Subject: Telepresence robot for our wards

Hello,

Our specialists cover several hospitals and can't be at every bedside. We need a hospital telepresence robot: a free-standing machine that a doctor drives from a desk over the ward's wireless network, with a screen and cameras on a moving head.

It works between beds, drip stands and people, so it must slide sideways and turn on the spot. Keep it within 700 mm wide, 850 mm long, 1.9 m high and 100 kg. It should reach 1.4 m/s in any direction, climb and hold on a 1 in 12 ramp, and cross 5 mm door sills.

The doctor's face should appear life-size, centred 1.3 to 1.6 m above the floor. The head must look 150 degrees to each side, 20 degrees up and 40 degrees down, and give way to a hand caught by it.

The robot must notice obstacles before it touches them, and stop if anything touches its base. Staff need an emergency stop, and must be able to push the robot aside when it is stopped, switched off or flat.

The on-board supply is 24 V. Plan for an average draw of 110 W over an eight-hour shift and a recharge within twelve hours, through our standard mains leads (IEC 60320 C13 plug). It must not drive off while plugged in. Floors are vinyl; surfaces are wiped with disinfectant, and drinks get spilled.

We expect to buy 100 a year. This is a premium product, and reliability comes before price, but the builder is a small medical equipment firm. It can pay for simple forms, not for hardened production tools, and two fitters assemble each robot with hand tools.

Regards,
Head of Clinical Equipment

**Design reasoning**

**What the ward asks of the drive**

I plan for 90.7 kg, or 890 N. A 1 in 12 ramp pulls back with 890 × 0.083 = 74 N. The harder case is the sill, because it needs a large force for a moment from whatever touches the floor.

Two driven wheels and a castor are simple, but they can't slide sideways. Wheels with free rollers round their rims can. However, a 24 mm rim roller that meets a 5 mm sill sideways needs 1.4 times its load as push: √(2 × 12 × 5 − 25) / 7. A 152 mm ball needs 0.38 times. I choose driven balls.

Three balls always stand on the floor without springs. Four would resist tipping better, but need suspension on uneven vinyl. The three stand 496 mm apart lengthways and 364 mm across. Their driven directions are 120 degrees apart, and each ball rolls freely across its own.

**Turning a ball without holding it**

Two roller units press on each ball from above. Each bracket tumbles about its own driven axis and carries a 48 mm steel barrel, which spins freely across it, with a small roller in each pole. The two brackets stand a quarter turn apart, so a barrel always bears on the ball. Four acetal guide rollers centre the ball, and an acetal retainer keeps it in.

The ball is a bought 140 mm phenolic core with 6 mm of hard urethane moulded on. Six pins hold the core in the mould, and their holes are plugged afterwards.

The gears give 80/17, and ball to roller gives 76/24, so the whole ratio is 14.9. At 3,000 rpm the ball's surface runs at 1.60 m/s. That is the speed straight sideways; straight ahead it is 1.60 / cos 30° = 1.85 m/s.

On the ramp, each rear ball needs 74 / (2 × 0.866) × 0.076 = 3.2 N m. The motor's rated 0.4 N m gives 0.4 × 14.9 × 0.8 = 4.8 N m, with a fifth lost on the way. For two seconds at a sill, 16 A gives about 12 N m.

The idler is phenolic between steel gears, to keep the train quiet. At the sill its teeth see about 168 N / (12 × 0.7 × 0.45) = 44 MPa, which I want tested.

Each motor has a spring-applied brake of 0.5 N m. Two of them hold 2 × 0.5 × 14.9 / 0.076 × 0.866 = 170 N along the ramp.

**Weight at the bottom, a column in the middle**

Two lithium iron phosphate batteries of 12.8 V and 50 Ah lie between the balls. The shift needs 110 W × 8 h / 0.8 = 1,100 Wh, and they hold 1,280. Sealed lead ones of the same size hold 936 Wh, which lasts 6.8 hours at best. The lithium pair is 11.6 kg lighter, though, at the place where weight resists tipping.

An 8 mm steel base plate joins the drives and carries the battery tray. It is nearly closed and weighs 14.2 kg, where an open aluminium one would weigh 3.2; with the props under it, that makes up for the lighter batteries. Brackets over the motors carry a 6 mm deck. Two bent aluminium channels rise from the deck to a top plate at 1,148 mm. I could make the torso shells carry the head, but then no shell could come off for service.

**A head that turns, nods and yields**

A 15 inch panel shows 304 by 228 mm, enough for a life-size face. The tilt axis stands at 1,448 mm.

For pan, a gear motor drives a hollow spindle by a 20 to 80 tooth belt: 60 rpm becomes 15 rpm, or 90 degrees a second. The 30 mm bore passes the head's loom, which hangs free for about 0.9 m so that 340 degrees of travel twists it gently. A slip ring would add wear and noise to the video lines.

For tilt, a direct gear motor would need a brake. A one-start steel worm and a 60-tooth bronze wheel need none: the lead angle is 4.1 degrees, which locks at a friction above 0.07. That margin is thin with grease, so it must be tested. At a friction of 0.08 the motor gives 0.2 × 60 × 0.45 = 5.4 N m. A worm can't be pushed back by hand, so its wheel sits in a slip hub set to 5.5 N m. With a balanced head, that would yield to about 33 N at the screen's top front edge, square to its lever of 168 mm. This head is front-heavy, so it takes more to push it up and less to push it down. A sensor on the shaft still knows the angle after a slip.

**Seeing first, touching softly**

Forty-three infrared sensors look through slots and a window in the covers: 28 low down and 15 at the waist. They reach 0.8 m. From 1.4 m/s the brakes alone need ½ × 90.7 × 1.4² / 170 = 0.52 m plus reaction time. From 1.85 m/s they need 0.91 m, which is further than the sensors see, so the controller caps the speed at 1.4 m/s in every direction, and goes slower still on ramps and near obstacles.

Below them a bumper floats all round on five sprung posts, watched by four optical sensors. It moves 6 mm before a rubber strip meets the base plate, so it softens only a slow touch.

**Making a hundred a year**

- The skirt, waist, torso shells, lid and bumper halves are thermoformed ABS. Each needs one simple form and walls that lean for release. The bands are bent hot from flat sheet.
- The head's housings and the neck's core have bosses, ducts and hoods that forming can't give, so they are sintered in nylon.
- The frame's plates and brackets are laser-cut aluminium, bent where needed; the base plate and the screen's arms are steel.
- The props are milled from acetal bar.
- Drive parts are turned, milled and hobbed. Housing and gear plate are located by dowels, so the bearing seats line up.
- Motors, bearings, belt, worm wheel, slip hub, batteries, computer and sensors are bought.

**Wiring that fails safe**

Each battery has a 50 A fuse on its post. A 40 A breaker feeds a contactor for the drives and a separately fused supply for the electronics. The stop button and the charger's inhibit contact sit in one loop with the contactor's coil and the brakes, so either one stops the wheels. Pan and tilt have their own rail, which the stop button also cuts.

**Building and servicing it**

The fitters build the drives first and bolt them to the base plate; balls, retainers and props go in from below. Tray, batteries and motion board follow, then deck and column. The bumper, skirt and waist drop over the column, and the bands go on before the skirt. Computer, speaker and pan drive come next, then torso shells, lid, neck and head. With the front band and its strap off, a battery lifts out over the bumper. Either torso shell comes off with lid and head in place.

**Check against the brief**

- Sideways motion and turning on the spot: met.
- Size: met, 626 by 765 mm over the bumper and about 1,712 mm high with the head fully up.
- Mass: met, 90.7 kg.
- Speed: met, 1.60 m/s in the slowest direction, capped at 1.4.
- Ramp: met, 109 N rated push ahead and 170 N of brake against 74 N.
- 5 mm sill: to be tested. Each rear ball needs 297 N × 27 mm / 0.866 = 9.3 N m of the 12. That asks for a friction of about 0.4 between ball and rollers; the full 12 N m would need 0.5. The sill's edge must grip the ball about as well.
- Face: met, centred at 1,443 mm.
- Head travel: met, 170 degrees each way, 25 up and 45 down.
- Yielding to a hand: to be tested. The slip hub yields in tilt; pan has no clutch and relies on its motor's current limit.
- Obstacles and touch: to be tested, above all with thin drip stands. Touch is missed for things under 30 mm high, which can pass below the bumper and meet a prop unfelt, and for rails above 137 mm, which meet the bands or the skirt. The bumper needs a lower lip, and the bands and skirt need touch strips.
- Emergency stop: met, on the back.
- Pushing aside: to be tested while some charge is left, with a button that opens the brakes, also when switched off. The push must turn the motors too, without tipping the robot. Missed with a fully flat battery: the brake levers lie behind the bands, which must come off first. A pull cable must join the three levers to a sprung handle outside the covers. Its route, its anchors at the motors and the pull that it takes have still to be worked out, and the model doesn't have it.
- Driving over the wireless network: to be tested. The computer has the radio, with two aerials behind the screen.
- 24 V supply: met. The 110 W average is to be tested.
- Eight hours: met at a steady 110 W, 1,280 Wh × 0.8 / 110 W = 9.3 hours. Once they hold under 1,100 Wh, the batteries must be changed.
- Recharge: met with the robot switched off. A shift's 880 Wh / (25.6 V × 5 A) takes 6.9 hours, and empty batteries take 50 Ah / 5 A = 10 hours, which leaves two for the final stage.
- Mains lead: met, with a C14 inlet.
- No driving while plugged in: met on live mains, which opens the charger's contact. Missed at a dead socket: a switch at the inlet must feel the plug and open the stop loop. It is still to be drawn.
- Spills and wiping: to be tested. A rubber wiper seals the spindle, but the back has open air slots.
- Vinyl floors: not shown. Each hard ball rests 297 N on a small spot, so the floor under a parked robot must be checked for dents.
- Reliability: not shown. Balls, rollers and idlers need an endurance run.
- 100 a year with simple forms: met by the choice of processes. Not costed.
- Two fitters with hand tools: not shown. The press fits need an arbor press as well, and the hours have to be timed.

The main weakness is the narrow stance. With the brakes closed, 890 N × 114 mm / 1,448 mm = 70 N at the head, square to a side of the triangle, lifts a ball if the weight stands over its centroid; I expect about 60 N. A push of 15% of the weight would tip it. I keep the brakes open while the robot runs, so that it rolls away from a push, but a parked one can't. Ten props under the bumper therefore catch it, four along each side and two at the back. Their feet hang 14.5 mm above the floor. That clears sills and ramp ends: the outermost stand 163 mm outside the line between two balls, where a ramp rises 163 / 12 = 13.6 mm. Wear of the balls eats into the 0.9 mm left, so a wear limit must be set.

For the usual test push at 1.5 m, the line between the props must lie 0.15 × 1,500 mm = 225 mm from the weight on every side, plus what the weight moves as the robot leans onto them. At the tightest place a ball stands 130 mm inside that line, so with the weight some 450 mm up this is 450 × 14.5 / 130 = 50 mm. I expect the line to lie about 279 mm away there, against these 275, so a push test must show that it is enough. That test, the brake handle, the bumper's lip, the touch strips and the inlet's plug switch hold up the release.

design.py (build123d, millimetres) builds the pieces and their assembly, and ends with product, the parts list, where each made piece names the folder of its shop programs. Its other words: bodies: what moves as one, the first standing still; joins: how the copies of a body hold; joints: a tree, each at 0 in the pose drawn; stops: copies that meet at the end of a range; couples: gears, screws, belts and cables; rolls: how it runs on the floor; cables: drawn only; order: each copy with the way it comes from, and how far; show: about six seconds of the product at work; along: threaded on before the wire is fixed; yearly: how many are made in a year; spec: the ratings, loads, sizes and flows of such a product; drives: what moves each axis; tools: tool points with their payload; tolerances: datums, sizes and fits that matter, by piece. Part 1 of 5:

FILE: design.py
"""Hospital telepresence robot on three driven balls, with a panning and tilting head. The nose points to -y; the pan axis is z."""
import math
from collections import defaultdict, namedtuple
from contextlib import contextmanager
from functools import cache

from build123d import *


# ---- Stance
BALL_R, BALL_SKIN = 76, 6
CORE_PIN, CORE_PIN_AT = 6, 45  # a tripod of pins in each half of the mould holds the core every way; their holes are filled with urethane and ground flush
FRONT_Y, REAR_Y, TRACK = -330, 166, 182  # ball centres; TRACK is half the rear spacing
PAN, TILT = -27, -10
PAN_REACH, TILT_UP, TILT_DOWN = 170, 25, 45

# ---- Covers
WALL, BAND_T, SEAM, PAINT = 4, 3, 0.5, 0.1
CORNER_R, SIDE_R, BACK_R = 95, 845, 2500  # the base is a triangle of arcs round the balls
SHOULDER = dict(front=-302, rear=100, track=160, corner_r=60, side_r=900, back_r=1500)  # the skirt's top edge
BAND_Z, SKIRT_Z, WAIST_Z, TORSO_Z, LID_Z, LID_TOP = 138.5, 306, 551, 780, 1180, 1223
SHOULDER_R, SKIRT_OPENING = 10, (236, 170)
FACET_Y, FACET_SLOPE, FACET_FLAT, FACET_R, FACET_WRAP = -193, 40, 62, 108, 55
HATCH = [(60, 26, 8), (62, 172, 60), (27, 264, 22)]  # half outline: across, down the facet, corner radius
HATCH_SCREWS, HATCH_T, HATCH_LAP = [(-51, 36), (51, 36), (-52, 170), (52, 170), (0, 255)], 1.2, 16
SLOT_W, SLOT_H, SLOT_R, SKIRT_SLOT_Z, WAIST_SLOT_Z, WINDOW_W = 17, 33, 3.5, 346, 745, 90
SKIRT_SLOTS = [27, *(85 + 64 * k for k in range(9))]  # along the skirt from the nose
WAIST_SLOTS = [114 + 59 * k for k in range(3)]
SKIRT_REAR_SLOTS, WAIST_REAR_SLOTS = [45, 135, 215, 275], [45, 125, 188]  # along the cover from the middle of the back and round its corners
SKIRT_CUT, WAIST_CUT, CORNER_CUT = 68, 55, 137  # the side and corner slots are routed this many degrees off the nose
PANE = (WINDOW_W + 10, 44, 1.5)  # the wide window is glazed with black acrylic that passes infrared
WAIST_FOOT = [(0, -191), (60, -190), (115, -174), (156, -134), (182, -70), (194, -6), (192, 52), (162, 112), (91, 148), (0, 155)]
WAIST_LINE = [(0, -114), (55, -113), (105, -103), (145, -72), (167, -28), (177, 14), (179, 58), (152, 105), (85, 133), (0, 139)]
TORSO_LINE = [(0, -116), (60, -115), (112, -106), (155, -76), (185, -27), (203, 18), (206, 60), (181, 118), (106, 155), (0, 163)]
LID_LINE = [*TORSO_LINE[:5], (203, 24), (208, 72), (186, 126), (108, 158), (0, 165)]  # the lid overhangs the rear corners
SPLIT_Y = 44  # the torso's two shells meet along its widest line
LID_LIP, LID_DRAFT, LID_ROLL = 2, 12, (21, 28, 90)  # the lid rolls in by these at the front, the side and the back
LID_SCREWS, LID_POST, LID_BOSS = [(-106, -78), (106, -78)], (0, 58), (6, 12)  # the two screws also hold the torso's front shell
WIPER = (69.4, 96, 1.5)  # a rubber ring under the lid grips the spindle and keeps spills out
CATCH_D, CATCH_H, CATCH_BARB, CATCH_FINGER = 10, 11, 0.6, (6, 26)  # each torso shell's foot clicks onto two posts
SHELL_BLOCK, SHELL_BLOCK_AT, SHELL_BLOCK_SCREW, BACK_LEAN = (28, 15), 80, 21, 3.4  # the rear shell is screwed to two blocks from outside
SPEAKER_Z, SPEAKER_D, KNOB_AT = 1033, 168, (-66, 1124)
BAND_SCREW_Z, BAND_SEAM, BAND_SCREWS, REAR_BAND_SCREWS = 296, 625, [99, 288, 478, 608], [20, 225]  # along the band from the nose, and on from the seam

# ---- Bumper: how far it stands out from the band, at each height
BUMPER_T, BUMPER_WAIST, BUMPER_SEAM = 3.4, 64, 0.2
BUMPER_LOWER = [(36, BUMPER_WAIST), (33, 46), (26, 30)]
BUMPER_UPPER = [[(36, BUMPER_WAIST), (34.8, 80), (33, 95)], [(33, 95), (31.2, 99), (27.8, 101.5)], [(27.8, 101.5), (25.2, 103.7), (24, 107)], [(24, 107), (19, 124), (8, 137)]]
CARRIER_Z, CARRIER_T, CARRIER_EDGE, CARRIER_EAR = 59, 10, 15, 8  # it backs the seam and is bonded to both halves
# The bumper hangs on five screwed arms. With the bands off and the arms out, it lifts off over the skirt and the head.
HANGER_T, HANGER_W, HANGER_END, HANGER_HOLE, HANGER_R, HANGER_SCREWS = 6, 44, 26, 28, 26, [(17, -13), (17, 13)]
BUFFER, BUFFER_EDGE = (15, 12), 14  # after 6 mm of float this rubber strip meets the base plate's edge and gives 4 more
POST_INSET, POST_SHARES = 36, (0.22, 0.78)  # two posts stand so far inside each side and so far along it, and one at the back
# Props under the base plate catch a robot that is pushed over. Their feet end level with the bumper's lower edge, and clear the foot of a 1 in 12 ramp.
PROP_SHARES, PROP_BACK_SHARES = (0.14, 0.34, 0.66, 0.86), (0.22, 0.78)  # so far along each side, and along the back
PROP_SECTION = [(-20, 0), (5, 0), (5, -21, 3), (26, -21, 3), (26, -33.5, 1), (-20, -33.5, 3)]  # outward from the band's line, and down from the base plate
PROP_W, PROP_SEAT, PROP_SCREWS = 40, 13, [(-8, -11), (-8, 11)]
BUMPER_SENSORS = [(-197, -181), (197, -181), (-70, 259), (70, 259)]  # each looks at the carrier from 17 mm
CONE_TIP, CONE_D, CONE_H, POST_L, REST_D = 9, 34, 16, 50, 44  # a push of 40 N lifts the five cones, which centre the bumper again
CONE_LIFT, CONE_COLLAR = 10.5, (11.6, 16)  # then a cone's collar meets its post's head and ends the lift; a robot that leans stands on its props before that, at 5 to 7 degrees
SPRING_WIRE, SPRING_D, SPRING_FREE, SPRING_COILS = 0.7, 11, 39, 7

# ---- Ball drive, about the ball's centre; its gears face -y
MODULE, PINION_TEETH, IDLER_TEETH, GEAR_TEETH, GEAR_W, GEAR_L, BACKLASH = 0.7, 17, 103, 80, 12, 21, 0.06  # 14.9 to 1 at the ball: 1.85 m/s straight ahead
ROLLER_R, ROLLER_HALF, ROLLER_BORE, ROLLER_EDGE, ROLLER_X = 24, 20, 24.8, 0.5, 29
SQUEEZE = 0.2  # the robot's weight dents the ball by this, which is more than it dips between barrel and pole roller
ROLLER_Z = math.sqrt((BALL_R + ROLLER_R - SQUEEZE) ** 2 - ROLLER_X**2)
IDLER_Z = ROLLER_Z + math.sqrt((MODULE * (IDLER_TEETH + GEAR_TEETH) / 2) ** 2 - ROLLER_X**2)
MOTOR_Z = IDLER_Z + MODULE * (IDLER_TEETH + PINION_TEETH) / 2
MOTOR_D, MOTOR_L, MOTOR_PCD, MOTOR_BOSS, MOTOR_SHAFT = 60, 125, 40, 25, 6
BRAKE, BRAKE_LEVER, ENCODER = (56, 28), (50, 10, 4), (44, 20)  # on the motor's tail
HOUSING_Z, HOUSING_FLANGE, HOUSING_TOP, HOUSING_R, POCKET_X, POCKET_Y, POCKET_Z, POCKET_R = 16, 31, 126, 82, 57, 39, 66, 8.5
REAR_FLAT, REAR_FLAT_Z, GEAR_PLATE_T, GEAR_PLATE_X, GEAR_PLATE_Z, GEAR_GAP = 47, 78, 10, 72, 70, 1.5
PLATE_SCREW_X, PLATE_SCREW_Z, PLATE_DOWEL_Z = 64.5, (78, 118), 98
YOKE_IN, YOKE_OUT, YOKE_HALF, YOKE_W, YOKE_SCREW, BLOCK_IN, BLOCK_OUT = 20.5, 23.5, 34, 18, 29.5, 25, 35.5  # the roller's bracket
GROOVE_R = BALL_R + 1  # a groove round the bracket clears the ball
SEAT_Z, BARREL_FLANGE, BARREL_PLAY = 5.5, 1.1, 0.2  # the barrel's bearings lie under the pole rollers, with this end play
POLE_Z, POLE_HALF, POLE_POCKET, POLE_FLOOR, POLE_PIN, POLE_WASHER = 17, 9, (14.8, 19.2, 3.2), 9.6, 24, (3.2, 8, 0.5)
POLE_NEEDLES, GUIDE_NEEDLES, NEEDLE_SUNK = (3, 6.5, 6), (6, 10, 8), 0.2  # HK0306 and HK0608, two in each roller
STUB_SPRING = (10.2, 16, 0.2, 0.8)  # a wave washer takes up the bracket's end play: bore, outside, sheet, fitted height
STUB_D, STUB_END, FLAT = 10, 72, 1
GUIDE_D, GUIDE_L, GUIDE_AT, FORK_L, FORK_W, FORK_SCREW = 20, 24, BALL_R + 10.3, 54, 17, 21.5
FORK_PIN, SPRING_PIN = 15.5, (3, 16)  # two pins hold each fork on the housing, and two each drive on the base plate
FOOT_PIN = (FORK_PIN, -5.5)  # the base plate's pin stands nearer the ball, beside the bolt's countersink and over the retainer
RETAINER_SCREW_R, RETAINER_SEAT = 84, 6
HAT_T, HAT_X, HAT_FOOT, HAT_L, HAT_TOP = 4, 56, 79, 72, 231
HAT_FOOT_SCREWS, HAT_SCREWS = [(x, y) for x in (-70, 70) for y in (-18, 18)], [(x, y) for x in (-28, 28) for y in (-16, 16)]
PAD_D, PAD_T, PAD_SPIGOT = 24, 4, (10, 5)  # the spigot is pressed into the deck

# ---- Frame
BASE_Z, BASE_T, BASE_EDGE = 48, 8, 8
BASE_TOP = BASE_Z + BASE_T
BASE_OPENING = [(120, -120, 15), (120, -18, 15)]  # drains the tray; the rest of the plate stays closed for its weight
TRAY_T, TRAY_HALF, TRAY_FRONT, TRAY_REAR, TRAY_H, TRAY_HOLE = 2, 172, -196, 64, 70, 50
TRAY_LIP, TRAY_RELIEF = 22, 3 * TRAY_T  # the ends are turned up this high and stop so far short of the corners
TRAY_HOLES = [*((x, y) for x in (-88, 88) for y in (-148, -69, 10)), (0, -109), (0, -30)]
# The batteries (size U1) lie on their sides, terminals outward. With the front band and its strap off, each is lifted 80 mm and drawn out over the bumper, 38 mm clear of the skirt.
BATTERY, BATTERY_Y, TERMINAL, POST_H, POST_FUSE, BATTERY_SPACER = (130, 196, 155), -66, (-35, 77), 6, (24, 16), (30, 20, 2)
STRAP_X, STRAP_W, STRAP_SCREW, STRAP_PAD, PAD_LEG = 149, 25, 116, 4, 36  # the pad is 6 mm foam, squeezed
# With the front band off, a key reaches the board's nine screws; the board is then moved 20 mm outward, leant forward, lifted 40 mm and drawn out over the bumper.
BOARD, BOARD_X, BOARD_AT, BOARD_GAP = (132, 180, 1.6), 6, (-110, -201, 192), 8  # its middle lies BOARD_X beside its origin
BOARD_HOLES = [*((x, y) for x in (-55, 10) for y in (-85, 10, 85)), *((67, y) for y in (-30, 20, 85))]
SUPPLY_PLUG, SUPPLY_PITCH, MOTOR_PLUGS = (38, 76), 7.2, [(66, 54 - 48 * k) for k in range(3)]  # on the board
SIGNAL_PLUGS = {name: (-10 * k, 66 - 22 * row) for row, names in enumerate([
    ["front encoder", "left encoder", "right encoder", "serial", "stop", "contactor"],
    ["skirt sensors", "waist sensors", "logic supply", "bumper 1", "bumper 3"],
    ["pan", "tilt", "bumper 2", "bumper 4", "charger", "brake release"]]) for k, name in enumerate(names)}
BRACKET_FOOT, BRACKET_SCREWS = -232, [(-152, -224), (-60, -224)]
DECK_Z, DECK_T, DECK_EDGE = BALL_R + HAT_TOP + PAD_T, 6, -12
DECK_TOP = DECK_Z + DECK_T
DECK_WAYS, DECK_WAY_D = [(-90, -150), (90, -150)], 60
RING_T, TAB_W, TAB_ROOT, SCREW_LAND, RING_OPENING = 3, 20, 10, 7, [(50, -262, 20), (118, -180, 40), (166, -50, 40), (166, 104, 14), (104, 112, 14), (90, 165, 20)]
SENSOR_D, SENSOR_H, SENSOR_EAR = 13.5, 30, 18.5
BLOCK_W, BLOCK_D, BLOCK_H, BLOCK_SCREW = 16, 22, 24, 17
COLUMN_X, COLUMN_Y, COLUMN_D, COLUMN_FLANGE, COLUMN_T = 100, 30, 124, 26, 3
CLIP_Y, CLIP_Z, CLIP_BORE, CLIP_PEG, CLIP_OUT = 20, 630, 14, 4.8, 11
ANGLE, ANGLE_T, ANGLE_SCREW_Z, ANGLE_SCREW_Y, SHELF_SCREW_X, SHELF_SCREW_Y = (50, 30, 120), 5, 19, 35, 130, 50
SHELF_Z, RIB_T, RIM_Z, TOP_Z, TOP_T = 713, 8, 776, 1148, 6
TOP_FACE = TOP_Z + TOP_T
TOP_PLATE = [(60, -106, 20), (116, -88, 20), (166, -20, 30), (166, 112, 12), (90, 142, 40)]
LOOM_SOCKET_Z, LOOM_PLUG, LOOM_WAY = 905, (18, 55), 22  # the head's loom ends in a plug that passes the spindle and both its holes
BAFFLE_Y, BAFFLE_T, BAFFLE_Z, BAFFLE_SCREWS, SPEAKER_PCD, SPEAKER_FLANGE, RING_H = -92, 2, (940, 1112, 1142), [(-12, 1025), (-12, 1095)], 152, 4, 27
COMPUTER, COMPUTER_Z, COMPUTER_SCREWS = (80, 104, 210), 905, [(y, z) for y in (-30, 30) for z in (-85, 25)]
BAY, BAY_Z, BAY_T, BAY_POST, BAY_SCREWS = (200, 250), 1000, 2, 50, [(x, z) for x in (-85, 85) for z in (-108, 108)]
STOP_AT, FAN_AT, INLET_AT, SOCKETS, FAN_PITCH = (0, 78), (38, -4), (-48, -4), [(-30, -86), (30, -86)], 71.5
SWITCH_AT, SWITCH_CUT, EARTH_AT, EARTH_WASHER, BAY_HOOD = (-52, 56), (28.7, 22), (-48, -44), 0.8, 14  # the hood closes the gap to the leaning shell
RELEASE_AT, RELEASE_TAB, FAN_HOLE, FAN_FLANGE = (-52, 90), (4, 33), 4.3, 4  # while this button is held, the brakes are open and the robot can be pushed
HANDSET_Z, MAGNET = 835, (15, 3)  # the handset lies across the back, under the bay
# Power parts on the deck: size, place, and half the span of their two screws
POWER = {"Charger": ((130, 90, 55), (0, 45), 73), "Converter": ((110, 56, 32), (0, -102), 63), "Contactor": ((44, 40, 50), (-36, -202), 29),
         "Main breaker": ((44, 40, 40), (40, -202), 29), "Logic fuse": ((44, 24, 26), (0, -242), 29), "Battery guard": ((70, 44, 36), (0, -38), 42)}

# ---- Pan and tilt
SPINDLE_D, SPINDLE_BORE, SPINDLE_SEAT, SPINDLE_HEAD, SPINDLE_Z, SPINDLE_TOP, SPINDLE_SCREW = 40, 30, 44, 70, 1101, 1240, (19, 1233)
PAN_SPAN, PAN_FLANGE, PAN_PCD, PAN_STOP_Z, COLLAR_Z, COLLAR_T, COLLAR_D = 47, 88, 76, 1204, 1224, 2, 86
BELT_PITCH, BELT_TEETH, BELT_W, SMALL_TEETH, LARGE_TEETH, BELT_CENTRES, PULLEY_Z = 3, 100, 9, 20, 80, 68.96, 1162.5  # HTD 3M
BELT_TAKE_UP = 5  # the motor slides this far either way, which lets the belt over the pulleys' flanges
PAN_SPRING = (46, 51.6, 0.5, 2)  # a wave washer on the lower bearing's outer ring preloads the pair
PULLEY_FACE, PULLEY_FLANGE, SMALL_HUB, LARGE_HUB = 10.3, 1.2, (15, 7), (60, 10)
PULLEY_TOP = PULLEY_FACE + 2 * PULLEY_FLANGE
GEARMOTOR_D, GEARMOTOR_BOSS, GEARMOTOR_SHAFT, GEARMOTOR_PCD, BOSS_H = 36, 22, 8, 28, 2.5
TILT_Z, NECK_IN, NECK_T, NECK_BEVEL, CORE_T = 1448, 23, 5, 2, 3
NECK_BACK = [(-41, 1226, 0), (50, 1226, 0), (154, 1308, 60)]
NECK_HOLLOW = [(96, 1296, 30), (48, 1254, 40), (-14, 1254, 40), (-41, 1247, 5)]  # scooped out, so that the nodding screen stays a finger's thickness clear of it
NOSE_R, WORM_LEAN, NECK_TOP = 36, 24, (140, 64)  # the nose is round about the tilt axis and the worm drive leans back, so the screen's back stays 25 mm clear
NECK_SCREWS, NECK_WAY = [(46, 1419), (147, 1400), (147, 1342), (103, 1334)], (127, 1375)  # the head's loom leaves by the side
ANGLE_SENSOR, ANGLE_ROTOR, ANGLE_EAR = (32, 8.4), 20, (20, 3)  # it reads the tilt pin, so the head's angle is known after the hub has slipped
WORM_MODULE, WHEEL_TEETH, WHEEL_W, WORM_D, WORM_HALF, WORM_SET = 1, 60, 6, 14, 12, 27
SLIP_D, SLIP_SEAT, SLIP_ENDS, SLIP_SET, SLIP_TORQUE = 45, 35, (-14, 19), -9.5, 5.5  # the wheel sits in a slip hub, which gives way before the motor's 7.5 N m and lets a hand push the head back
TILT_SEAT, KEY, KEY_DEPTH, KEY_AT = 15, (20, 5), (3, 2.3), -4  # DIN 6885
WORM_Z = (WORM_MODULE * WHEEL_TEETH + WORM_D) / 2
LEAD_ANGLE = math.degrees(math.atan(WORM_MODULE / WORM_D))
THRUST_T, THRUST_SHIM = 4, 0.2  # a needle bearing between the worm and the gearbox takes a backward push on the screen; its shim is picked at assembly
CRADLE_Y, CRADLE_Z, CRADLE_GAP, CRADLE_ROOF, CRADLE_SCREWS = (-27, 39), (23, 57), (-23, 34), 49, [(-12, 53), (22, 53)]
CRADLE_PINS, CRADLE_SLIP = [(-22, 53), (33, 53)], 3.05  # dowels set the worm's centre distance; tight in the neck's sides, a slip fit in the cradle
ARM_X, ARM_T, VESA, PIN_FLATS, TILT_STOP_R, WEIGHT_Y, WEIGHT_D, WEIGHT_T = 31.5, 4, 100, 9, 28, 75, 60, 22

# ---- Head, about the tilt axis
SCREEN, SCREEN_R, SCREEN_Z, WINDOW, WINDOW_Z = (354, 284), 16, -7, (309, 231), -5
FACE_Y, JOINT_Y, TAPER_Y, BACK_Y, BACK_FLAT, BACK_T = -100, -84, -72, -62, (270, 200), 2.5
PANEL, BEZEL_SCREWS = (326.5, 253.5, 12), [(x, z) for x in (-170, 170) for z in (-122, -7, 108)]  # the standard outline of a 15 inch XGA panel
GASKET_W, GASKET_T, GASKET_ROOM = 6, 2, 1.4  # foam tape between the bezel and the panel's frame
POD_Z = SCREEN_Z + SCREEN[1] / 2
POD_FRONT, POD_REAR, POD_T, POD_FLOOR, POD_SCREWS, POD_BACK_SCREWS, POD_WAY = -101, -4, 2.4, 4, [(-12, -42), (8, -42)], [(-2, 144), (-2, 187)], (-2, -62)
WIDE_AT, WIDE_R, WIDE_HOOD, ZOOM_AT, ZOOM_R, ZOOM_HOOD, CAMERA_SCREW_Y, LENS_D = (-39, 160), 32, 9, (35, 158), 38, 13, -62, 32
MIC_Z, MIC_D, MIC_Y, MIC_SEAT, ANTENNA_AT = 216, 20, (-120, -15), (-68, -20), (100, -56, 100)

ON_Z = (Align.CENTER, Align.CENTER, Align.MIN)
UNDER_Z = (Align.CENTER, Align.CENTER, Align.MAX)
UP, DOWN, FORE, AFT, RIGHT, LEFT = (0, 0, 1), (0, 0, -1), (0, -1, 0), (0, 1, 0), (1, 0, 0), (-1, 0, 0)
PITCH = {3: 0.5, 4: 0.7, 5: 0.8, 6: 1}
CLEARANCE = {3: 3.4, 4: 4.5, 5: 5.5, 6: 6.6}
CLINCH_HOLE, CLINCH_BODY = {3: 4.2, 4: 5.4, 5: 6.4}, {3: (6.3, 1.5), 4: (7.9, 2), 5: (8.7, 2)}  # self-clinching nuts
PIN_FIT = 0.02  # a dowel's hole is reamed this much under it
STUB_FIT = 0.03  # a stub or spigot is this much over its bore
SEAT_FIT = 0.01  # bearing seats are M7: this much under the ring
BOND_FIT = 0.03  # a journal that is bonded with retaining compound is this much under its ring
EDGE_BREAK = 0.3  # cut edges that a hand meets are chamfered by this, or the piece is tumbled
SUNK = 2.24  # ISO 10642 head, in diameters


# ======== Ways of drawing that many pieces share
Drilled = namedtuple("Drilled", "at along d depth tap tap_depth sink ream blind", defaults=(0, 0, 0, False, False))


def plain(at, along, d, depth, **more):
    return Drilled(tuple(at), tuple(along), d, depth, **more)


def clear(at, along, m, depth, sunk=False):
    return plain(at, along, CLEARANCE[m], depth, sink=SUNK * m if sunk else 0)


def bearing_seat(at, along, ring, depth):
    return plain(at, along, ring - SEAT_FIT, depth, ream=True)


def pin_seat(at, along, pin, depth, blind=False):
    return plain(at, along, pin - PIN_FIT, depth, ream=True, blind=blind)


def tapped(at, along, m, depth, blind=False):
    return plain(at, along, m - PITCH[m], depth + 3 * PITCH[m] * blind, tap=m, tap_depth=depth, blind=blind)


def deburred(holes):
    """Breaks the mouths that take no sunk head."""
    return [h if h.sink else h._replace(sink=(h.tap or h.d) + 2 * EDGE_BREAK) for h in holes]


def drill(holes):
    """Cuts holes from the part that is being built; threads are plain, at their major diameter."""
    tools = []
    for h in holes:
        r, mouth = h.d / 2, (h.tap or h.d) / 2
        wall = [(h.sink / 2, 0), (mouth, h.sink / 2 - mouth)] if h.sink else [(mouth, 0)]
        wall += [(mouth, h.tap_depth), (r, h.tap_depth), (r, h.depth)] if h.tap and h.blind else [(mouth, h.depth)]
        tip = h.depth + r * math.tan(math.radians(31)) * h.blind
        tools.append(Plane(h.at, z_dir=h.along) * Solid.revolve(section([(0, 0), *wall, (0, tip)]), 360, Axis.Z))
    add(tools, mode=Mode.SUBTRACT)


def section(profile):
    """Half of a turned piece, from (radius, z) corners taken anticlockwise; a third figure is the radius of the arc that leads there."""
    edges = []
    for a, b in zip(profile, [*profile[1:], profile[0]]):
        p, q = Vector(a[0], 0, a[1]), Vector(b[0], 0, b[1])
        if len(b) > 2:
            sag = b[2] - math.copysign(math.sqrt(b[2] ** 2 - (q - p).length ** 2 / 4), b[2])
            edges.append(Edge.make_three_point_arc(p, (p + q) / 2 + Vector(q.Z - p.Z, 0, p.X - q.X).normalized() * sag, q))
        else:
            edges.append(Edge.make_line(p, q))
    return Face(Wire(edges))


def turned(profile, holes=()):
    with BuildPart() as piece:
        revolve(section(profile), Axis.Z)
        if holes:
            drill(holes)
    return piece.part


def bush(bore, outside, length, edge=0.4):
    return [(bore / 2, 0), (outside / 2 - edge, 0), (outside / 2, edge), (outside / 2, length - edge), (outside / 2 - edge, length), (bore / 2, length)]


def rounded(corners, closed=True):
    """Lines and arcs through (x, y, radius) corners."""
    spots, marks = [Vector(c[0], c[1]) for c in corners], []
    for k, (p, corner) in enumerate(zip(spots, corners)):
        if len(corner) < 3 or not corner[2] or not closed and k in (0, len(spots) - 1):
            marks.append((p, None, p))
            continue
        u, v = (spots[k - 1] - p).normalized(), (spots[(k + 1) % len(spots)] - p).normalized()
        half = math.acos(u.dot(v)) / 2
        back = corner[2] / math.tan(half)
        marks.append((p + u * back, p + (u + v).normalized() * corner[2] * (1 / math.sin(half) - 1), p + v * back))
    edges = []
    for k, (a, mid, b) in enumerate(marks):
        if mid is not None:
            edges.append(Edge.make_three_point_arc(a, mid, b))
        if closed or k < len(marks) - 1:
            edges.append(Edge.make_line(b, marks[(k + 1) % len(marks)][0]))
    return edges


def shape(corners):
    face = Face(Wire(rounded(corners)))
    return face if face.normal_at().Z > 0 else -face


def mirrored(half):
    return [*half, *((-c[0], *c[1:]) for c in half[::-1] if c[0])]


def strip(line, t):
    """The section of a bent sheet that lies to the left of the line; each corner names its inner radius."""
    spots, near, far = [Vector(c[0], c[1]) for c in line], [], []
    for k, p in enumerate(spots):
        u = (p - spots[k - 1]).normalized() if k else (spots[1] - p).normalized()
        v = (spots[k + 1] - p).normalized() if k < len(spots) - 1 else u
        q = p + Vector(-u.Y - v.Y, u.X + v.X) * (t / (1 + u.dot(v)))
        r, left = line[k][2] if len(line[k]) > 2 else 0, u.cross(v).Z > 0
        near.append((p.X, p.Y, r and r + t * left))
        far.append((q.X, q.Y, r and r + t * (not left)))
    return shape(near + far[::-1])


def polar(r, angle, z=0):
    return Vector(r * math.cos(math.radians(angle)), r * math.sin(math.radians(angle)), z)


def teeth(module, count, addendum=1):
    """A 20 degree involute gear with a tooth on +x."""
    pitch = module * count / 2
    base, tip, root = pitch * math.cos(math.radians(20)), pitch + addendum * module, pitch - 1.25 * module
    unwound = lambda r: math.degrees(math.tan(a := math.acos(base / r)) - a)
    half = lambda r: 90 / count - math.degrees(BACKLASH / 2 / pitch) + unwound(pitch) - unwound(max(r, base))
    edges = []
    for k in range(count):
        a, flank = 360 * k / count, (root, pitch, tip)
        edges += [Edge.make_three_point_arc(*(polar(r, a - half(r)) for r in flank)), Edge.make_line(polar(tip, a - half(tip)), polar(tip, a + half(tip))),
                  Edge.make_three_point_arc(*(polar(r, a + half(r)) for r in flank[::-1])), Edge.make_line(polar(root, a + half(root)), polar(root, a + 360 / count - half(root)))]
    return Face(Wire(edges))


def geared(profile, module, count, width, holes=()):
    """A turned blank with teeth from z = 0 to width."""
    with BuildPart() as gaps:
        Cylinder(module * (count / 2 + 2), width, align=ON_Z)
        extrude(teeth(module, count), width, mode=Mode.SUBTRACT)
    with BuildPart() as gear:
        revolve(section([(r + module / 2 * (r > module * count / 2), z) for r, z in profile]), Axis.Z)
        add(gaps.part, mode=Mode.SUBTRACT)
        if holes:
            drill(holes)
    return gear.part


def triangle(front, rear, track, corner_r, side_r, back_r):
    """Six tangent arcs, anticlockwise from the nose: (centre, radius, first angle, sweep)."""
    hubs, circles = [Vector(0, front), Vector(track, rear), Vector(-track, rear)], []
    for p, q, r in zip(hubs, [*hubs[1:], hubs[0]], (side_r, back_r, side_r)):
        u = (q - p).normalized()
        circles += [(p, corner_r), ((p + q) / 2 + Vector(-u.Y, u.X) * math.sqrt((r - corner_r) ** 2 - (q - p).length ** 2 / 4), r)]
    ways = [(p - q) * (1 if rq > rp else -1) for (p, rp), (q, rq) in zip(circles, [*circles[1:], circles[0]])]
    ends = [math.degrees(math.atan2(v.Y, v.X)) for v in ways]
    return [(p, r, ends[k - 1], (ends[k] - ends[k - 1]) % 360) for k, (p, r) in enumerate(circles)]


BASE_ARCS, SHOULDER_ARCS = triangle(FRONT_Y, REAR_Y, TRACK, CORNER_R, SIDE_R, BACK_R), triangle(**SHOULDER)


def plan(grow, z=0, arcs=BASE_ARCS):
    return Face(Wire([Edge.make_three_point_arc(*(p + polar(r + grow, a + sweep * f, z) for f in (0, 0.5, 1))) for p, r, a, sweep in arcs]))


def station(path, along):
    """The place that lies so far along a line of points, with its y pointing inward."""
    for p, q in zip(path, path[1:]):
        if along <= (q - p).length:
            return Location(p + (q - p).normalized() * along, (0, 0, math.degrees(math.atan2(q.Y - p.Y, q.X - p.X))))
        along -= (q - p).length


def both_sides(place):
    return [place, Location((-place.position.X, place.position.Y, place.position.Z), (0, 0, -place.orientation.Z))]


def skirt_line(z):
    """The right half of the skirt at that height, from the nose to the middle of the back."""
    up, spans = (z - SKIRT_Z) / (WAIST_Z - SKIRT_Z), [(0.5, 1), (0, 1), (0, 1), (0, 0.5)]
    at = lambda arc, f: arc[0] + polar(arc[1], arc[2] + arc[3] * f, z)
    return [at(low, f) * (1 - up) + at(high, f) * up for low, high, (a, b) in zip(BASE_ARCS, SHOULDER_ARCS, spans) for f in (a + (b - a) * k / 200 for k in range(200))]


def band_corners(front):
    """The outside of a band, with the inner radius at each corner; short flats part its arcs."""
    last, first = (p.position for p in both_sides(station(skirt_line(SKIRT_Z), BAND_SEAM + (-SEAM if front else SEAM))))
    turn = lambda arc, p: (math.degrees(math.atan2(p.Y - arc[0].Y, p.X - arc[0].X)) - arc[2]) % 360
    left, right, corners, flat = BASE_ARCS[5], BASE_ARCS[1], [], BAND_T + 0.5
    arcs = [(*left[:2], left[2] + turn(left, first), left[3] - turn(left, first)), BASE_ARCS[0], (*right[:3], turn(right, last))] if front else BASE_ARCS[2:5]
    for p, r, a, sweep in arcs:
        corner = p + polar(r / math.cos(math.radians(sweep / 2)), a + sweep / 2)
        corners.append((corner.X, corner.Y, r - BAND_T - (r > CORNER_R) * flat / math.tan(math.radians(sweep / 2))))
    first, last = (first, last) if front else (last, first)
    return [(first.X, first.Y, 0), *corners, (last.X, last.Y, 0)]


def band_blocks(front, screws):
    line = Wire(rounded([(x, y, r and r + BAND_T) for x, y, r in band_corners(front)], closed=False))
    half = line.positions([front / 2 + k / 1200 for k in range(601)])
    return [p * Pos(0, BAND_T + 0.04, DECK_Z) for along in screws for p in both_sides(station(half, along))]


def loop(half, z):
    """Points round a symmetric outline, anticlockwise from the middle of the back."""
    marks = [*(Vector(-x, y, z) for x, y in half[::-1]), *(Vector(x, y, z) for x, y in half[1:-1])]
    spline = curve(marks).geom_adaptor()
    return [Vector(spline.Value(k / 2).Coord()) for k in range(2 * len(marks))]


def curve(points):
    """A closed spline that crosses the middle of the back square, so that both halves are alike."""
    across = (Vector(points[1]) - Vector(points[-1])) / 2
    return Edge.make_spline([*points, points[0]], [across, across], parameters=list(range(len(points) + 1)), scale=False)


def tangents(points):
    spline = curve(points).geom_adaptor()
    return [Vector(spline.DN(k, 1).Coord()).normalized() for k in range(len(points))]


WAIST, TORSO = ((WAIST_FOOT, WAIST_Z), (WAIST_LINE, TORSO_Z)), ((WAIST_LINE, TORSO_Z), (TORSO_LINE, LID_Z))


def skin(cover, z, depth=0):
    """The level section of the waist or torso, so deep under its outside."""
    (low, z0), (high, z1) = cover
    rises = [(b - a) / (z1 - z0) for a, b in zip(loop(low, z0), loop(high, z1))]
    points = [a + rise * (z - z0) for a, rise in zip(loop(low, z0), rises)]
    inward = [Vector(-t.Y, t.X) for t in tangents(points)]
    return Face(Wire([curve([p + n * depth * math.hypot(1, rise.dot(n)) for p, n, rise in zip(points, inward, rises)])]))


def skin_line(cover, z):
    edge = skin(cover, z).edge()
    return edge.positions([0.5 + k / 1200 for k in range(601)])


def length(path):
    return sum((q - p).length for p, q in zip(path, path[1:]))


def slot_places(path, front, rear):
    return [p for along in (*front, *(length(path) - s for s in rear)) for p in both_sides(station(path, along))]


def sensor_places(slots, higher):
    """Each sensor's back, set in from its slot so that its top edge clears the leaning wall."""
    out, line = [], [*higher, *(Vector(-p.X, p.Y, p.Z) for p in higher)]
    for place in slots:
        inward = Plane(place).y_dir
        lean = min((p - place.position).dot(inward) for p in line)
        out.append(place * Pos(0, max(lean, 0) + WALL + SENSOR_D + 3))
    return out


SKIRT_SLOT_PLACES = slot_places(skirt_line(SKIRT_SLOT_Z), SKIRT_SLOTS, SKIRT_REAR_SLOTS)
WAIST_SLOT_PLACES = slot_places(skin_line(WAIST, WAIST_SLOT_Z), WAIST_SLOTS, WAIST_REAR_SLOTS)
WINDOW_PLACE = Pos(skin_line(WAIST, WAIST_SLOT_Z)[0])
SKIRT_SENSORS = sensor_places(SKIRT_SLOT_PLACES, skirt_line(SKIRT_SLOT_Z + SENSOR_H / 2))
WAIST_SENSORS = sensor_places([*(WINDOW_PLACE * Pos(x, 0) for x in (-30, 0, 30)), *WAIST_SLOT_PLACES], skin_line(WAIST, WAIST_SLOT_Z + SENSOR_H / 2))
BAND_BLOCKS = [*band_blocks(True, BAND_SCREWS), *band_blocks(False, REAR_BAND_SCREWS)]
DRIVES = [Location((x, y, BALL_R), (0, 0, a)) for x, y, a in ((0, FRONT_Y, 0), (TRACK, REAR_Y, 120), (-TRACK, REAR_Y, -120))]
FACET = Plane((0, FACET_Y, WAIST_Z), x_dir=(1, 0, 0), z_dir=(0, -math.sin(math.radians(FACET_SLOPE)), math.cos(math.radians(FACET_SLOPE))))
SHELF_SCREWS = [(x, COLUMN_Y + y) for x in (-SHELF_SCREW_X, SHELF_SCREW_X) for y in (-SHELF_SCREW_Y, SHELF_SCREW_Y)]


def spot(place, x=0, y=0, z=0):
    return (place * Pos(x, y, z)).position


def way(place, direction):
    return tuple(round(v, 10) for v in spot(place, *direction) - place.position)


def level(points, z):
    return [(p[0], p[1], z) for p in map(tuple, points)]


# ======== Ball drive
def crown(half, offset=0):
    """A slice of the rollers' sphere with rounded ends, about an axis so far off its centre."""
    z, grow = half - ROLLER_EDGE, ROLLER_R / (ROLLER_R - ROLLER_EDGE)
    r = math.sqrt((ROLLER_R - ROLLER_EDGE) ** 2 - z**2)
    return [(r - offset, -half), (grow * r - offset, -grow * z, ROLLER_EDGE), (ROLLER_R - offset, 0, ROLLER_R), (grow * r - offset, grow * z, ROLLER_R), (r - offset, half, ROLLER_EDGE)]


ROLLER_SEAT, POLE_SEAT, GUIDE_SEAT = (21 - SEAT_FIT) / 2, (POLE_NEEDLES[1] - PIN_FIT) / 2, GUIDE_NEEDLES[1] - 0.08
ROLLER_PROFILE = [(ROLLER_BORE / 2, -ROLLER_HALF), *crown(ROLLER_HALF), (ROLLER_BORE / 2, ROLLER_HALF), (ROLLER_BORE / 2, SEAT_Z),
                  (11, SEAT_Z), (ROLLER_SEAT, SEAT_Z - 0.5), (ROLLER_SEAT, 0.5 - SEAT_Z), (11, -SEAT_Z), (ROLLER_BORE / 2, -SEAT_Z)]
POLE_PROFILE = [(POLE_SEAT, -POLE_HALF), *crown(POLE_HALF, POLE_Z), (POLE_SEAT, POLE_HALF)]
GUIDE_PROFILE = bush(GUIDE_SEAT, GUIDE_D, GUIDE_L, 1)
HOUSING_PROFILE = [(BALL_R + 2, HOUSING_Z), (CORNER_R - 1, HOUSING_Z), (CORNER_R, HOUSING_Z + 1), (CORNER_R, HOUSING_FLANGE), (HOUSING_R, HOUSING_FLANGE), (HOUSING_R, HOUSING_TOP - 1), (HOUSING_R - 1, HOUSING_TOP),
                   (0, HOUSING_TOP), (0, GEAR_PLATE_Z), (50, GEAR_PLATE_Z), (50, 62), (70, 40), (BALL_R + 2, 22)]
RETAINER_PROFILE = [(47.5, -60.5), (54, -60.5), (93, -34, 56), (93, BASE_Z - BALL_R), (72, BASE_Z - BALL_R), (47.5, -59.9, -BALL_R - 1)]
GEAR_Y = POCKET_Y + GEAR_PLATE_T + GEAR_GAP
SET_Z = GEAR_W + 4.5  # set screws sit in the hubs, beyond the teeth


def stub_profile(end, collar_d, collar):
    """Pressed into the end block up to its collar."""
    r = STUB_D / 2
    return [(0, BLOCK_IN + 0.5), (r - 0.4, BLOCK_IN + 0.5), (r + STUB_FIT / 2, BLOCK_IN + 1.5), (r + STUB_FIT / 2, BLOCK_OUT), (collar_d / 2, BLOCK_OUT), (collar_d / 2, collar), (r, collar), (r, end - 0.5), (r - 0.5, end), (0, end)]


def gear_profile(module, count, bore, hub, long, width=GEAR_W):
    tip = module * (count / 2 + 1)
    return [(bore / 2 + 0.3, 0), (tip, 0), (tip, width), *([(hub / 2, width), (hub / 2, long)] if hub else []), (bore / 2, long), (bore / 2, 0.3)]


RING_FACE = POCKET_Y - 1.5  # the drive stub's collar bears on its bearing's inner ring here; the idle stub's carries the wave washer
IDLE_COLLAR = RING_FACE - STUB_SPRING[3]
DRIVE_STUB_PROFILE, IDLE_STUB_PROFILE, STUB_FLAT = stub_profile(STUB_END, 13, RING_FACE), stub_profile(REAR_FLAT - 1, STUB_SPRING[1], IDLE_COLLAR), GEAR_Y + GEAR_W
PINION_PROFILE, PINION_HOLES = gear_profile(MODULE, PINION_TEETH, MOTOR_SHAFT, 10, GEAR_L), [tapped((5.5, 0, SET_Z), LEFT, 3, 4)]
GEAR_PROFILE, GEAR_HOLES = gear_profile(MODULE, GEAR_TEETH, STUB_D, 20, GEAR_L), [tapped((10, 0, SET_Z), LEFT, 4, 7)]
IDLER_PROFILE = gear_profile(MODULE, IDLER_TEETH, 14, 0, GEAR_W)
IDLER_HUB_PROFILE = [(4.025, 0.1 - GEAR_GAP), (6.6, 0.1 - GEAR_GAP), (7.025, 1.1 - GEAR_GAP), (7.025, GEAR_W), (13, GEAR_W), (13, 17.4), (12, 18.4), (4.025, 18.4)]
FORKS = [Rot(0, 0, a) * Pos(0, GUIDE_AT) for a in range(0, 360, 90)]
FORK_BOLTS, FORK_PINS = ([spot(f, s * x) for f in FORKS for s in (-1, 1)] for x in (FORK_SCREW, FORK_PIN))
RETAINER_SCREWS = [polar(RETAINER_SCREW_R, a) for a in range(45, 360, 90)]
PLATE_SCREWS = [(x, z) for x in (-PLATE_SCREW_X, PLATE_SCREW_X) for z in PLATE_SCREW_Z]
PLATE_DOWELS, DOWEL_SLIP = [(x, PLATE_DOWEL_Z) for x in (-PLATE_SCREW_X, PLATE_SCREW_X)], 4.05  # tight in the housing, a slip fit in the plate
MOTOR_SCREWS = [polar(MOTOR_PCD / 2, a) for a in range(45, 360, 90)]
FLANGE_HOLES = [*(tapped(p, UP, 5, HOUSING_FLANGE - HOUSING_Z) for p in level(FORK_BOLTS, HOUSING_Z)), *(plain(p, UP, SPRING_PIN[0], HOUSING_FLANGE - HOUSING_Z) for p in level(FORK_PINS, HOUSING_Z))]
HOUSING_HOLES = [*(tapped(p, DOWN, 5, 9.5, True) for p in level(HAT_FOOT_SCREWS, HOUSING_TOP)),
                 *(tapped((x, -POCKET_Y, z), AFT, 5, 11.5, True) for x, z in PLATE_SCREWS), *(pin_seat((x, -POCKET_Y, z), AFT, 4, 10, True) for x, z in PLATE_DOWELS),
                 *(bearing_seat((x, REAR_FLAT, ROLLER_Z), FORE, 22, REAR_FLAT - POCKET_Y) for x in (-ROLLER_X, ROLLER_X))]
GEAR_PLATE_HOLES = [*(clear(p, DOWN, 5, GEAR_PLATE_T) for p in level(PLATE_SCREWS, GEAR_PLATE_T)), *(plain(p, DOWN, DOWEL_SLIP, GEAR_PLATE_T, ream=True) for p in level(PLATE_DOWELS, GEAR_PLATE_T)),
                    *(bearing_seat((x, ROLLER_Z, GEAR_PLATE_T), DOWN, 22, GEAR_PLATE_T) for x in (-ROLLER_X, ROLLER_X)), tapped((0, IDLER_Z, GEAR_PLATE_T), DOWN, 6, GEAR_PLATE_T),
                    plain((0, MOTOR_Z, GEAR_PLATE_T), DOWN, MOTOR_BOSS, GEAR_PLATE_T, ream=True), *(clear((p.X, MOTOR_Z + p.Y, GEAR_PLATE_T), DOWN, 4, GEAR_PLATE_T, True) for p in MOTOR_SCREWS)]
YOKE_HOLES = [*(clear((x, 0, YOKE_OUT), DOWN, 3, YOKE_OUT - YOKE_IN, True) for x in (-YOKE_SCREW, YOKE_SCREW)), pin_seat((0, -POLE_PIN / 2, POLE_Z), AFT, POLE_NEEDLES[0], POLE_PIN)]
YOKE_STEPS = [(12 - BOND_FIT, SEAT_Z - 3.5), (14, SEAT_Z + BARREL_FLANGE + BARREL_PLAY / 2), (POLE_PIN, SEAT_Z + 2)]  # the hub that slides into the F6801 bearing, its shoulder and the boss: diameter, lower end
BLOCK_HOLES = [plain((0, 0, BLOCK_OUT), DOWN, STUB_D, BLOCK_OUT - BLOCK_IN, ream=True), *(tapped((s * YOKE_IN, 0, YOKE_SCREW), (-s, 0, 0), 3, 6.5, True) for s in (-1, 1))]
FORK_FOOT, FORK_BRIDGE = BASE_TOP - BALL_R, GUIDE_D / 2 + 1.5
FORK_HOLES = [*(clear((x, 0, FORK_FOOT), UP, 5, HOUSING_Z - FORK_FOOT) for x in (-FORK_SCREW, FORK_SCREW)), plain((*FOOT_PIN, FORK_FOOT), UP, 3.6, 9, blind=True),
              *(plain((x, 0, HOUSING_Z), DOWN, SPRING_PIN[0], 9, blind=True) for x in (-FORK_PIN, FORK_PIN)), pin_seat((-FORK_L / 2, 0, 0), RIGHT, GUIDE_NEEDLES[0], FORK_L)]
PAD_PROFILE = [(CLEARANCE[5] / 2, -PAD_T), (PAD_D / 2, -PAD_T), (PAD_D / 2, 0), ((PAD_SPIGOT[0] + STUB_FIT) / 2, 0), ((PAD_SPIGOT[0] + STUB_FIT) / 2, PAD_SPIGOT[1] - 0.5), (PAD_SPIGOT[0] / 2 - 0.5, PAD_SPIGOT[1]), (CLEARANCE[5] / 2, PAD_SPIGOT[1])]
RETAINER_HOLES = [clear(p, DOWN, 4, RETAINER_SEAT) for p in level(RETAINER_SCREWS, BASE_Z - BALL_R)]
HAT_HOLES = [*(clear(p, DOWN, 5, HAT_T) for p in level(HAT_FOOT_SCREWS, HOUSING_TOP + HAT_T)), *(plain(p, DOWN, CLINCH_HOLE[5], HAT_T) for p in level(HAT_SCREWS, HAT_TOP))]


def make_ball_core():
    with BuildPart() as core:
        Sphere(BALL_R - BALL_SKIN)
    return core.part


def core_pins():
    with BuildSketch(Plane.XZ) as pins, PolarLocations(CORE_PIN_AT, 3, 90):
        Circle(CORE_PIN / 2)
    return pins.sketch


def make_ball():
    with BuildPart() as tread:  # cast urethane of 60 Shore D
        Sphere(BALL_R)
        Sphere(BALL_R - BALL_SKIN, mode=Mode.SUBTRACT)
        extrude(core_pins(), BALL_R, both=True, mode=Mode.SUBTRACT)
    return tread.part


def make_ball_plug():
    with BuildPart() as plug:
        with Locations((0, CORE_PIN_AT)):
            Cylinder(CORE_PIN / 2 - 0.02, BALL_R, align=ON_Z)
        Sphere(BALL_R, mode=Mode.INTERSECT)
        Sphere(BALL_R - BALL_SKIN + 0.02, mode=Mode.SUBTRACT)
    return plug.part


def make_drive_housing():
    with BuildPart() as housing:
        revolve(section(HOUSING_PROFILE), Axis.Z)
        with BuildSketch(Plane.XY.offset(POCKET_Z)):  # the rollers' pocket, and the flat for the gear plate
            with Locations((0, POCKET_Y)):
                RectangleRounded(2 * POCKET_X, 2 * CORNER_R, POCKET_R, align=(Align.CENTER, Align.MAX))
            with Locations((0, -POCKET_Y)):
                Rectangle(2 * CORNER_R, CORNER_R, align=(Align.CENTER, Align.MAX))
        extrude(amount=HOUSING_TOP, mode=Mode.SUBTRACT)
        with Locations((0, REAR_FLAT, REAR_FLAT_Z)):
            Box(2 * CORNER_R, CORNER_R, HOUSING_TOP, align=(Align.CENTER, Align.MIN, Align.MIN), mode=Mode.SUBTRACT)
        drill([*FLANGE_HOLES, *HOUSING_HOLES])
    return housing.part


def make_gear_plate():
    tower = MOTOR_D / 2 - 4
    with BuildPart() as plate:
        extrude(shape(mirrored([(GEAR_PLATE_X, GEAR_PLATE_Z, 3), (GEAR_PLATE_X, HOUSING_TOP, 3), (tower + 12, HOUSING_TOP, 6), (tower, MOTOR_Z - 20, 40), (tower, MOTOR_Z + tower, 16)])), GEAR_PLATE_T)
        drill(GEAR_PLATE_HOLES)
    return plate.part


def make_primary_roller():
    return turned(ROLLER_PROFILE)


def make_pole_roller():
    return turned(POLE_PROFILE)


def make_guide_roller():
    return turned(GUIDE_PROFILE)


def make_extension_plate():
    with BuildPart() as plate:
        with Locations((0, 0, YOKE_IN)):
            Box(2 * YOKE_HALF, YOKE_W, YOKE_OUT - YOKE_IN, align=ON_Z)
        for d, z in YOKE_STEPS:
            with Locations((0, 0, z)):
                Cylinder(d / 2, YOKE_IN - z, align=ON_Z)
        chamfer(plate.edges().group_by(Axis.Z)[0], 0.4)
        with BuildSketch(), Locations((0, BALL_R + ROLLER_R)):  # the ball's way round the bracket
            Circle(GROOVE_R)
        revolve(axis=Axis.X, revolution_arc=180, mode=Mode.SUBTRACT)
        with BuildSketch(Plane.XY.offset(POLE_FLOOR)):  # the pole roller turns in here
            RectangleRounded(*POLE_POCKET)
        extrude(amount=YOKE_OUT, mode=Mode.SUBTRACT)
        drill(YOKE_HOLES)
    return plate.part


def make_end_block():
    with BuildPart() as block:
        with Locations((0, 0, BLOCK_IN)):
            Box(2 * YOKE_IN, YOKE_W, YOKE_HALF - BLOCK_IN, align=ON_Z)
        with Locations((0, 0, YOKE_HALF)):  # the lips square up the two plates
            Box(2 * YOKE_OUT, YOKE_W, BLOCK_OUT - YOKE_HALF, align=ON_Z)
        drill(BLOCK_HOLES)
    return block.part


def make_drive_stub():
    with BuildPart() as stub:
        revolve(section(DRIVE_STUB_PROFILE), Axis.Z)
        with Locations((STUB_D / 2 - FLAT, 0, STUB_FLAT)):
            Box(STUB_D, STUB_D, STUB_END, align=(Align.MIN, Align.CENTER, Align.MIN), mode=Mode.SUBTRACT)
    return stub.part


def make_idle_stub():
    return turned(IDLE_STUB_PROFILE)


def make_pinion():
    return geared(PINION_PROFILE, MODULE, PINION_TEETH, GEAR_W, PINION_HOLES)

def make_idler():
    return geared(IDLER_PROFILE, MODULE, IDLER_TEETH, GEAR_W)


def make_roller_gear():
    return geared(GEAR_PROFILE, MODULE, GEAR_TEETH, GEAR_W, GEAR_HOLES)


def make_idler_hub():
    return turned(IDLER_HUB_PROFILE)


def make_fork():
    with BuildPart() as fork:
        with Locations((0, 0, FORK_FOOT)):
            Box(FORK_L, FORK_W, HOUSING_Z - FORK_FOOT, align=ON_Z)
            Box(GUIDE_L + 1, FORK_W, FORK_BRIDGE - FORK_FOOT, align=ON_Z, mode=Mode.SUBTRACT)
        drill(FORK_HOLES)
    return fork.part


def make_retainer():
    with BuildPart() as dome:
        revolve(section(RETAINER_PROFILE), Axis.Z)
        drill(RETAINER_HOLES)
        with Locations(*level(RETAINER_SCREWS, BASE_Z - BALL_R - RETAINER_SEAT)):
            Cylinder(4.5, BALL_R, align=UNDER_Z, mode=Mode.SUBTRACT)
    return dome.part


def make_hat_bracket():
    with BuildPart() as hat:
        extrude(Plane.XZ * strip(mirrored([(-HAT_FOOT, HOUSING_TOP), (HAT_T - HAT_X, HOUSING_TOP, 5), (HAT_T - HAT_X, HAT_TOP - HAT_T, 5)]), HAT_T), HAT_L / 2, both=True)
        drill(HAT_HOLES)
    return hat.part


def make_deck_pad():
    return turned(PAD_PROFILE)


# ======== Frame
TRAY_SCREWS = [(x, BATTERY_Y + y) for x in (-STRAP_X, STRAP_X) for y in (-STRAP_SCREW, STRAP_SCREW)]
STRAP_END, STRAP_HALF, STRAP_HOLES = STRAP_SCREW + 10, BATTERY[1] / 2 + STRAP_PAD, [clear((0, y, TRAY_T), DOWN, 6, TRAY_T) for y in (-STRAP_SCREW, STRAP_SCREW)]
SENSOR_FOOT = 11  # a bumper sensor's screw lies this far beside it
BUMPER_SENSOR_PLACES = [Location((x, y, BASE_TOP), (0, 0, 180 if y > 0 else math.copysign(66, x))) for x, y in BUMPER_SENSORS]
HANGERS = [Location(p + polar(r, a + sweep * share), a + sweep * share)  # on the band's line, with x outward
           for (p, r, a, sweep), shares in zip(BASE_ARCS[1::2], (POST_SHARES, [0.5], POST_SHARES)) for share in shares]
BUMPER_POSTS = [spot(hanger, -POST_INSET) for hanger in HANGERS]
PROPS = [Location(p + polar(r, a + sweep * share), a + sweep * share)  # on the band's line, with x outward
         for (p, r, a, sweep), shares in zip(BASE_ARCS[1::2], (PROP_SHARES, PROP_BACK_SHARES, PROP_SHARES)) for share in shares]
PROP_BOLTS = [spot(prop, *p) for prop in PROPS for p in PROP_SCREWS]
CHAIN_AT = (70, -216)  # a drag chain hangs here and earths the frame's static charge
BASE_PINS = [spot(d * f, *FOOT_PIN) for d in DRIVES for f in FORKS[1::2]]
BASE_HOLES = deburred([*(clear(p, UP, 5, BASE_T, True) for p in level([spot(d, *b) for d in DRIVES for b in FORK_BOLTS], BASE_Z)), *(plain(p, UP, SPRING_PIN[0], BASE_T) for p in level(BASE_PINS, BASE_Z)),
                       *(tapped(p, UP, 4, BASE_T) for p in level([spot(d, *s) for d in DRIVES for s in RETAINER_SCREWS], BASE_Z)),
                       *(tapped(p, UP, 6, BASE_T) for p in level(TRAY_SCREWS, BASE_Z)), *(clear(p, UP, 5, BASE_T) for p in level(BRACKET_SCREWS, BASE_Z)),
                       *(tapped(p, UP, 3, BASE_T) for p in level([spot(s, SENSOR_FOOT) for s in BUMPER_SENSOR_PLACES], BASE_Z)), *(tapped(p, UP, 6, BASE_T) for p in level(BUMPER_POSTS, BASE_Z)),
                       tapped((*CHAIN_AT, BASE_Z), UP, 5, BASE_T), *(tapped(p, UP, 5, BASE_T) for p in level(PROP_BOLTS, BASE_Z))])
DECK_SCREWS = [spot(d, x, y) for d in DRIVES for x, y in HAT_SCREWS]
POWER_SCREWS = [(x + s * span, y) for _, (x, y), span in POWER.values() for s in (-1, 1)]
DECK_HOLES = [*(plain(p, DOWN, PAD_SPIGOT[0], DECK_T, ream=True) for p in level(DECK_SCREWS, DECK_TOP)), *(clear(p, DOWN, 5, DECK_T) for p in level(SHELF_SCREWS, DECK_TOP)),
              *(tapped(p, DOWN, 4, DECK_T) for p in level([*POWER_SCREWS, *(spot(b, 0, BLOCK_SCREW) for b in BAND_BLOCKS)], DECK_TOP))]
RING_HOLES, SHELF_HOLES = ([tapped(spot(s, 0, 0, SENSOR_EAR), way(s, AFT), 3, RING_T) for s in row] for row in (SKIRT_SENSORS, WAIST_SENSORS))
BLOCK_SECTION = [(0, -BLOCK_H), (BLOCK_D, -BLOCK_H), (BLOCK_D, 0), (7, 0), (0, -8)]  # the bevel clears the skirt's rim
COVER_BLOCK_HOLES = [clear((0, BLOCK_SCREW, 0), DOWN, 4, BLOCK_H), tapped((0, 0, BAND_SCREW_Z - DECK_Z), AFT, 4, 10.5, True)]
ANGLE_LEVELS = [(DECK_TOP, 1), (WAIST_Z - WALL, -1), (SHELF_Z, -1), (TOP_Z, -1)]  # each shelf's face, and the way the angle's leg points from it
ANGLE_HOLES = [*(clear((0, y, ANGLE_SCREW_Z), RIGHT, 5, ANGLE_T) for y in (-ANGLE_SCREW_Y, ANGLE_SCREW_Y)), *(tapped((SHELF_SCREW_X - COLUMN_X, y, 0), UP, 5, ANGLE_T) for y in (-SHELF_SCREW_Y, SHELF_SCREW_Y))]
CLINCH_SPOTS = [(y, z + leg * ANGLE_SCREW_Z) for z, leg in ANGLE_LEVELS for y in (-ANGLE_SCREW_Y, ANGLE_SCREW_Y)]
UPRIGHT_HOLES = [*(plain((0, y, z), LEFT, CLINCH_HOLE[5], COLUMN_T) for y, z in CLINCH_SPOTS), *(clear((0, y, COMPUTER_Z + z), LEFT, 4, COLUMN_T) for y, z in COMPUTER_SCREWS),
                 *(plain((0, s * (COLUMN_Y - y), z), LEFT, CLINCH_HOLE[4], COLUMN_T) for y, z in BAFFLE_SCREWS for s in (-1, 1)), *(plain((0, s * CLIP_Y, CLIP_Z), LEFT, CLIP_PEG, COLUMN_T) for s in (-1, 1)),
                 *(plain((x - COLUMN_X, s * COLUMN_D / 2, BAY_Z + z), (0, -s, 0), CLINCH_HOLE[5], COLUMN_T) for x, z in BAY_SCREWS if x > 0 for s in (-1, 1))]
PAN_SCREWS = [polar(PAN_PCD / 2, a) for a in range(45, 360, 90)]
GEARMOTOR_SCREWS = [polar(GEARMOTOR_PCD / 2, a) for a in range(0, 360, 90)]
PAN_MOTOR_SCREWS = [(BELT_CENTRES, s * GEARMOTOR_PCD / 2) for s in (-1, 1)]
BACK_LINE = skin_line(TORSO, TOP_Z)
SHELL_BLOCKS = [place * Pos(0, WALL + 0.15) for place in both_sides(station(BACK_LINE, length(BACK_LINE) - SHELL_BLOCK_AT))]
SHELL_FACE = Rot(BACK_LEAN, 0, 0) * Pos(0, 0, -SHELL_BLOCK[1] / 2)  # the middle of a block's leaning face
SHELL_BLOCK_SECTION = [(SHELL_BLOCK[1] * math.tan(math.radians(BACK_LEAN)), -SHELL_BLOCK[1]), (SHELL_BLOCK[0], -SHELL_BLOCK[1]), (SHELL_BLOCK[0], 0), (0, 0)]
SHELL_BLOCK_HOLES = [clear((0, SHELL_BLOCK_SCREW, 0), DOWN, 4, SHELL_BLOCK[1]), tapped(spot(SHELL_FACE), way(SHELL_FACE, AFT), 4, 10, True)]
TOP_HOLES = [*(clear(p, DOWN, 5, TOP_T) for p in level(SHELF_SCREWS, TOP_FACE)), *(tapped(p, DOWN, 5, TOP_T) for p in level([*LID_SCREWS, LID_POST], TOP_FACE)),
             *(tapped(p, DOWN, 4, TOP_T) for p in level([*PAN_SCREWS, *(spot(b, 0, SHELL_BLOCK_SCREW) for b in SHELL_BLOCKS)], TOP_FACE))]
SPEAKER_SCREWS = [polar(SPEAKER_PCD / 2, a) for a in range(0, 360, 90)]
FAN_SCREWS = [(FAN_AT[0] + x * FAN_PITCH / 2, FAN_AT[1] + y * FAN_PITCH / 2) for x in (-1, 1) for y in (-1, 1)]
INLET_SCREWS = [(INLET_AT[0] + x, INLET_AT[1]) for x in (-20, 20)]
BRACKET_HOLES = [*(plain(p, UP, CLINCH_HOLE[5], TRAY_T) for p in level(BRACKET_SCREWS, BASE_TOP)), *(plain(Vector(BOARD_AT) + Vector(u, 0, v), FORE, CLINCH_HOLE[3], TRAY_T) for u, v in BOARD_HOLES)]
BAY_HOLES = [*(plain(p, DOWN, CLINCH_HOLE[3], BAY_T) for p in level(INLET_SCREWS, BAY_T)), plain((*EARTH_AT, BAY_T), DOWN, 4, BAY_T)]


def make_base_plate():
    with BuildPart() as plate:
        with BuildSketch(Plane.XY.offset(BASE_Z)):
            add(plan(BASE_EDGE))
            add(shape(mirrored(BASE_OPENING)), mode=Mode.SUBTRACT)
            with Locations(*level([d.position for d in DRIVES], 0)):
                Circle(BALL_R + 1.5, mode=Mode.SUBTRACT)
        extrude(amount=BASE_T)
        drill(BASE_HOLES)
    return plate.part
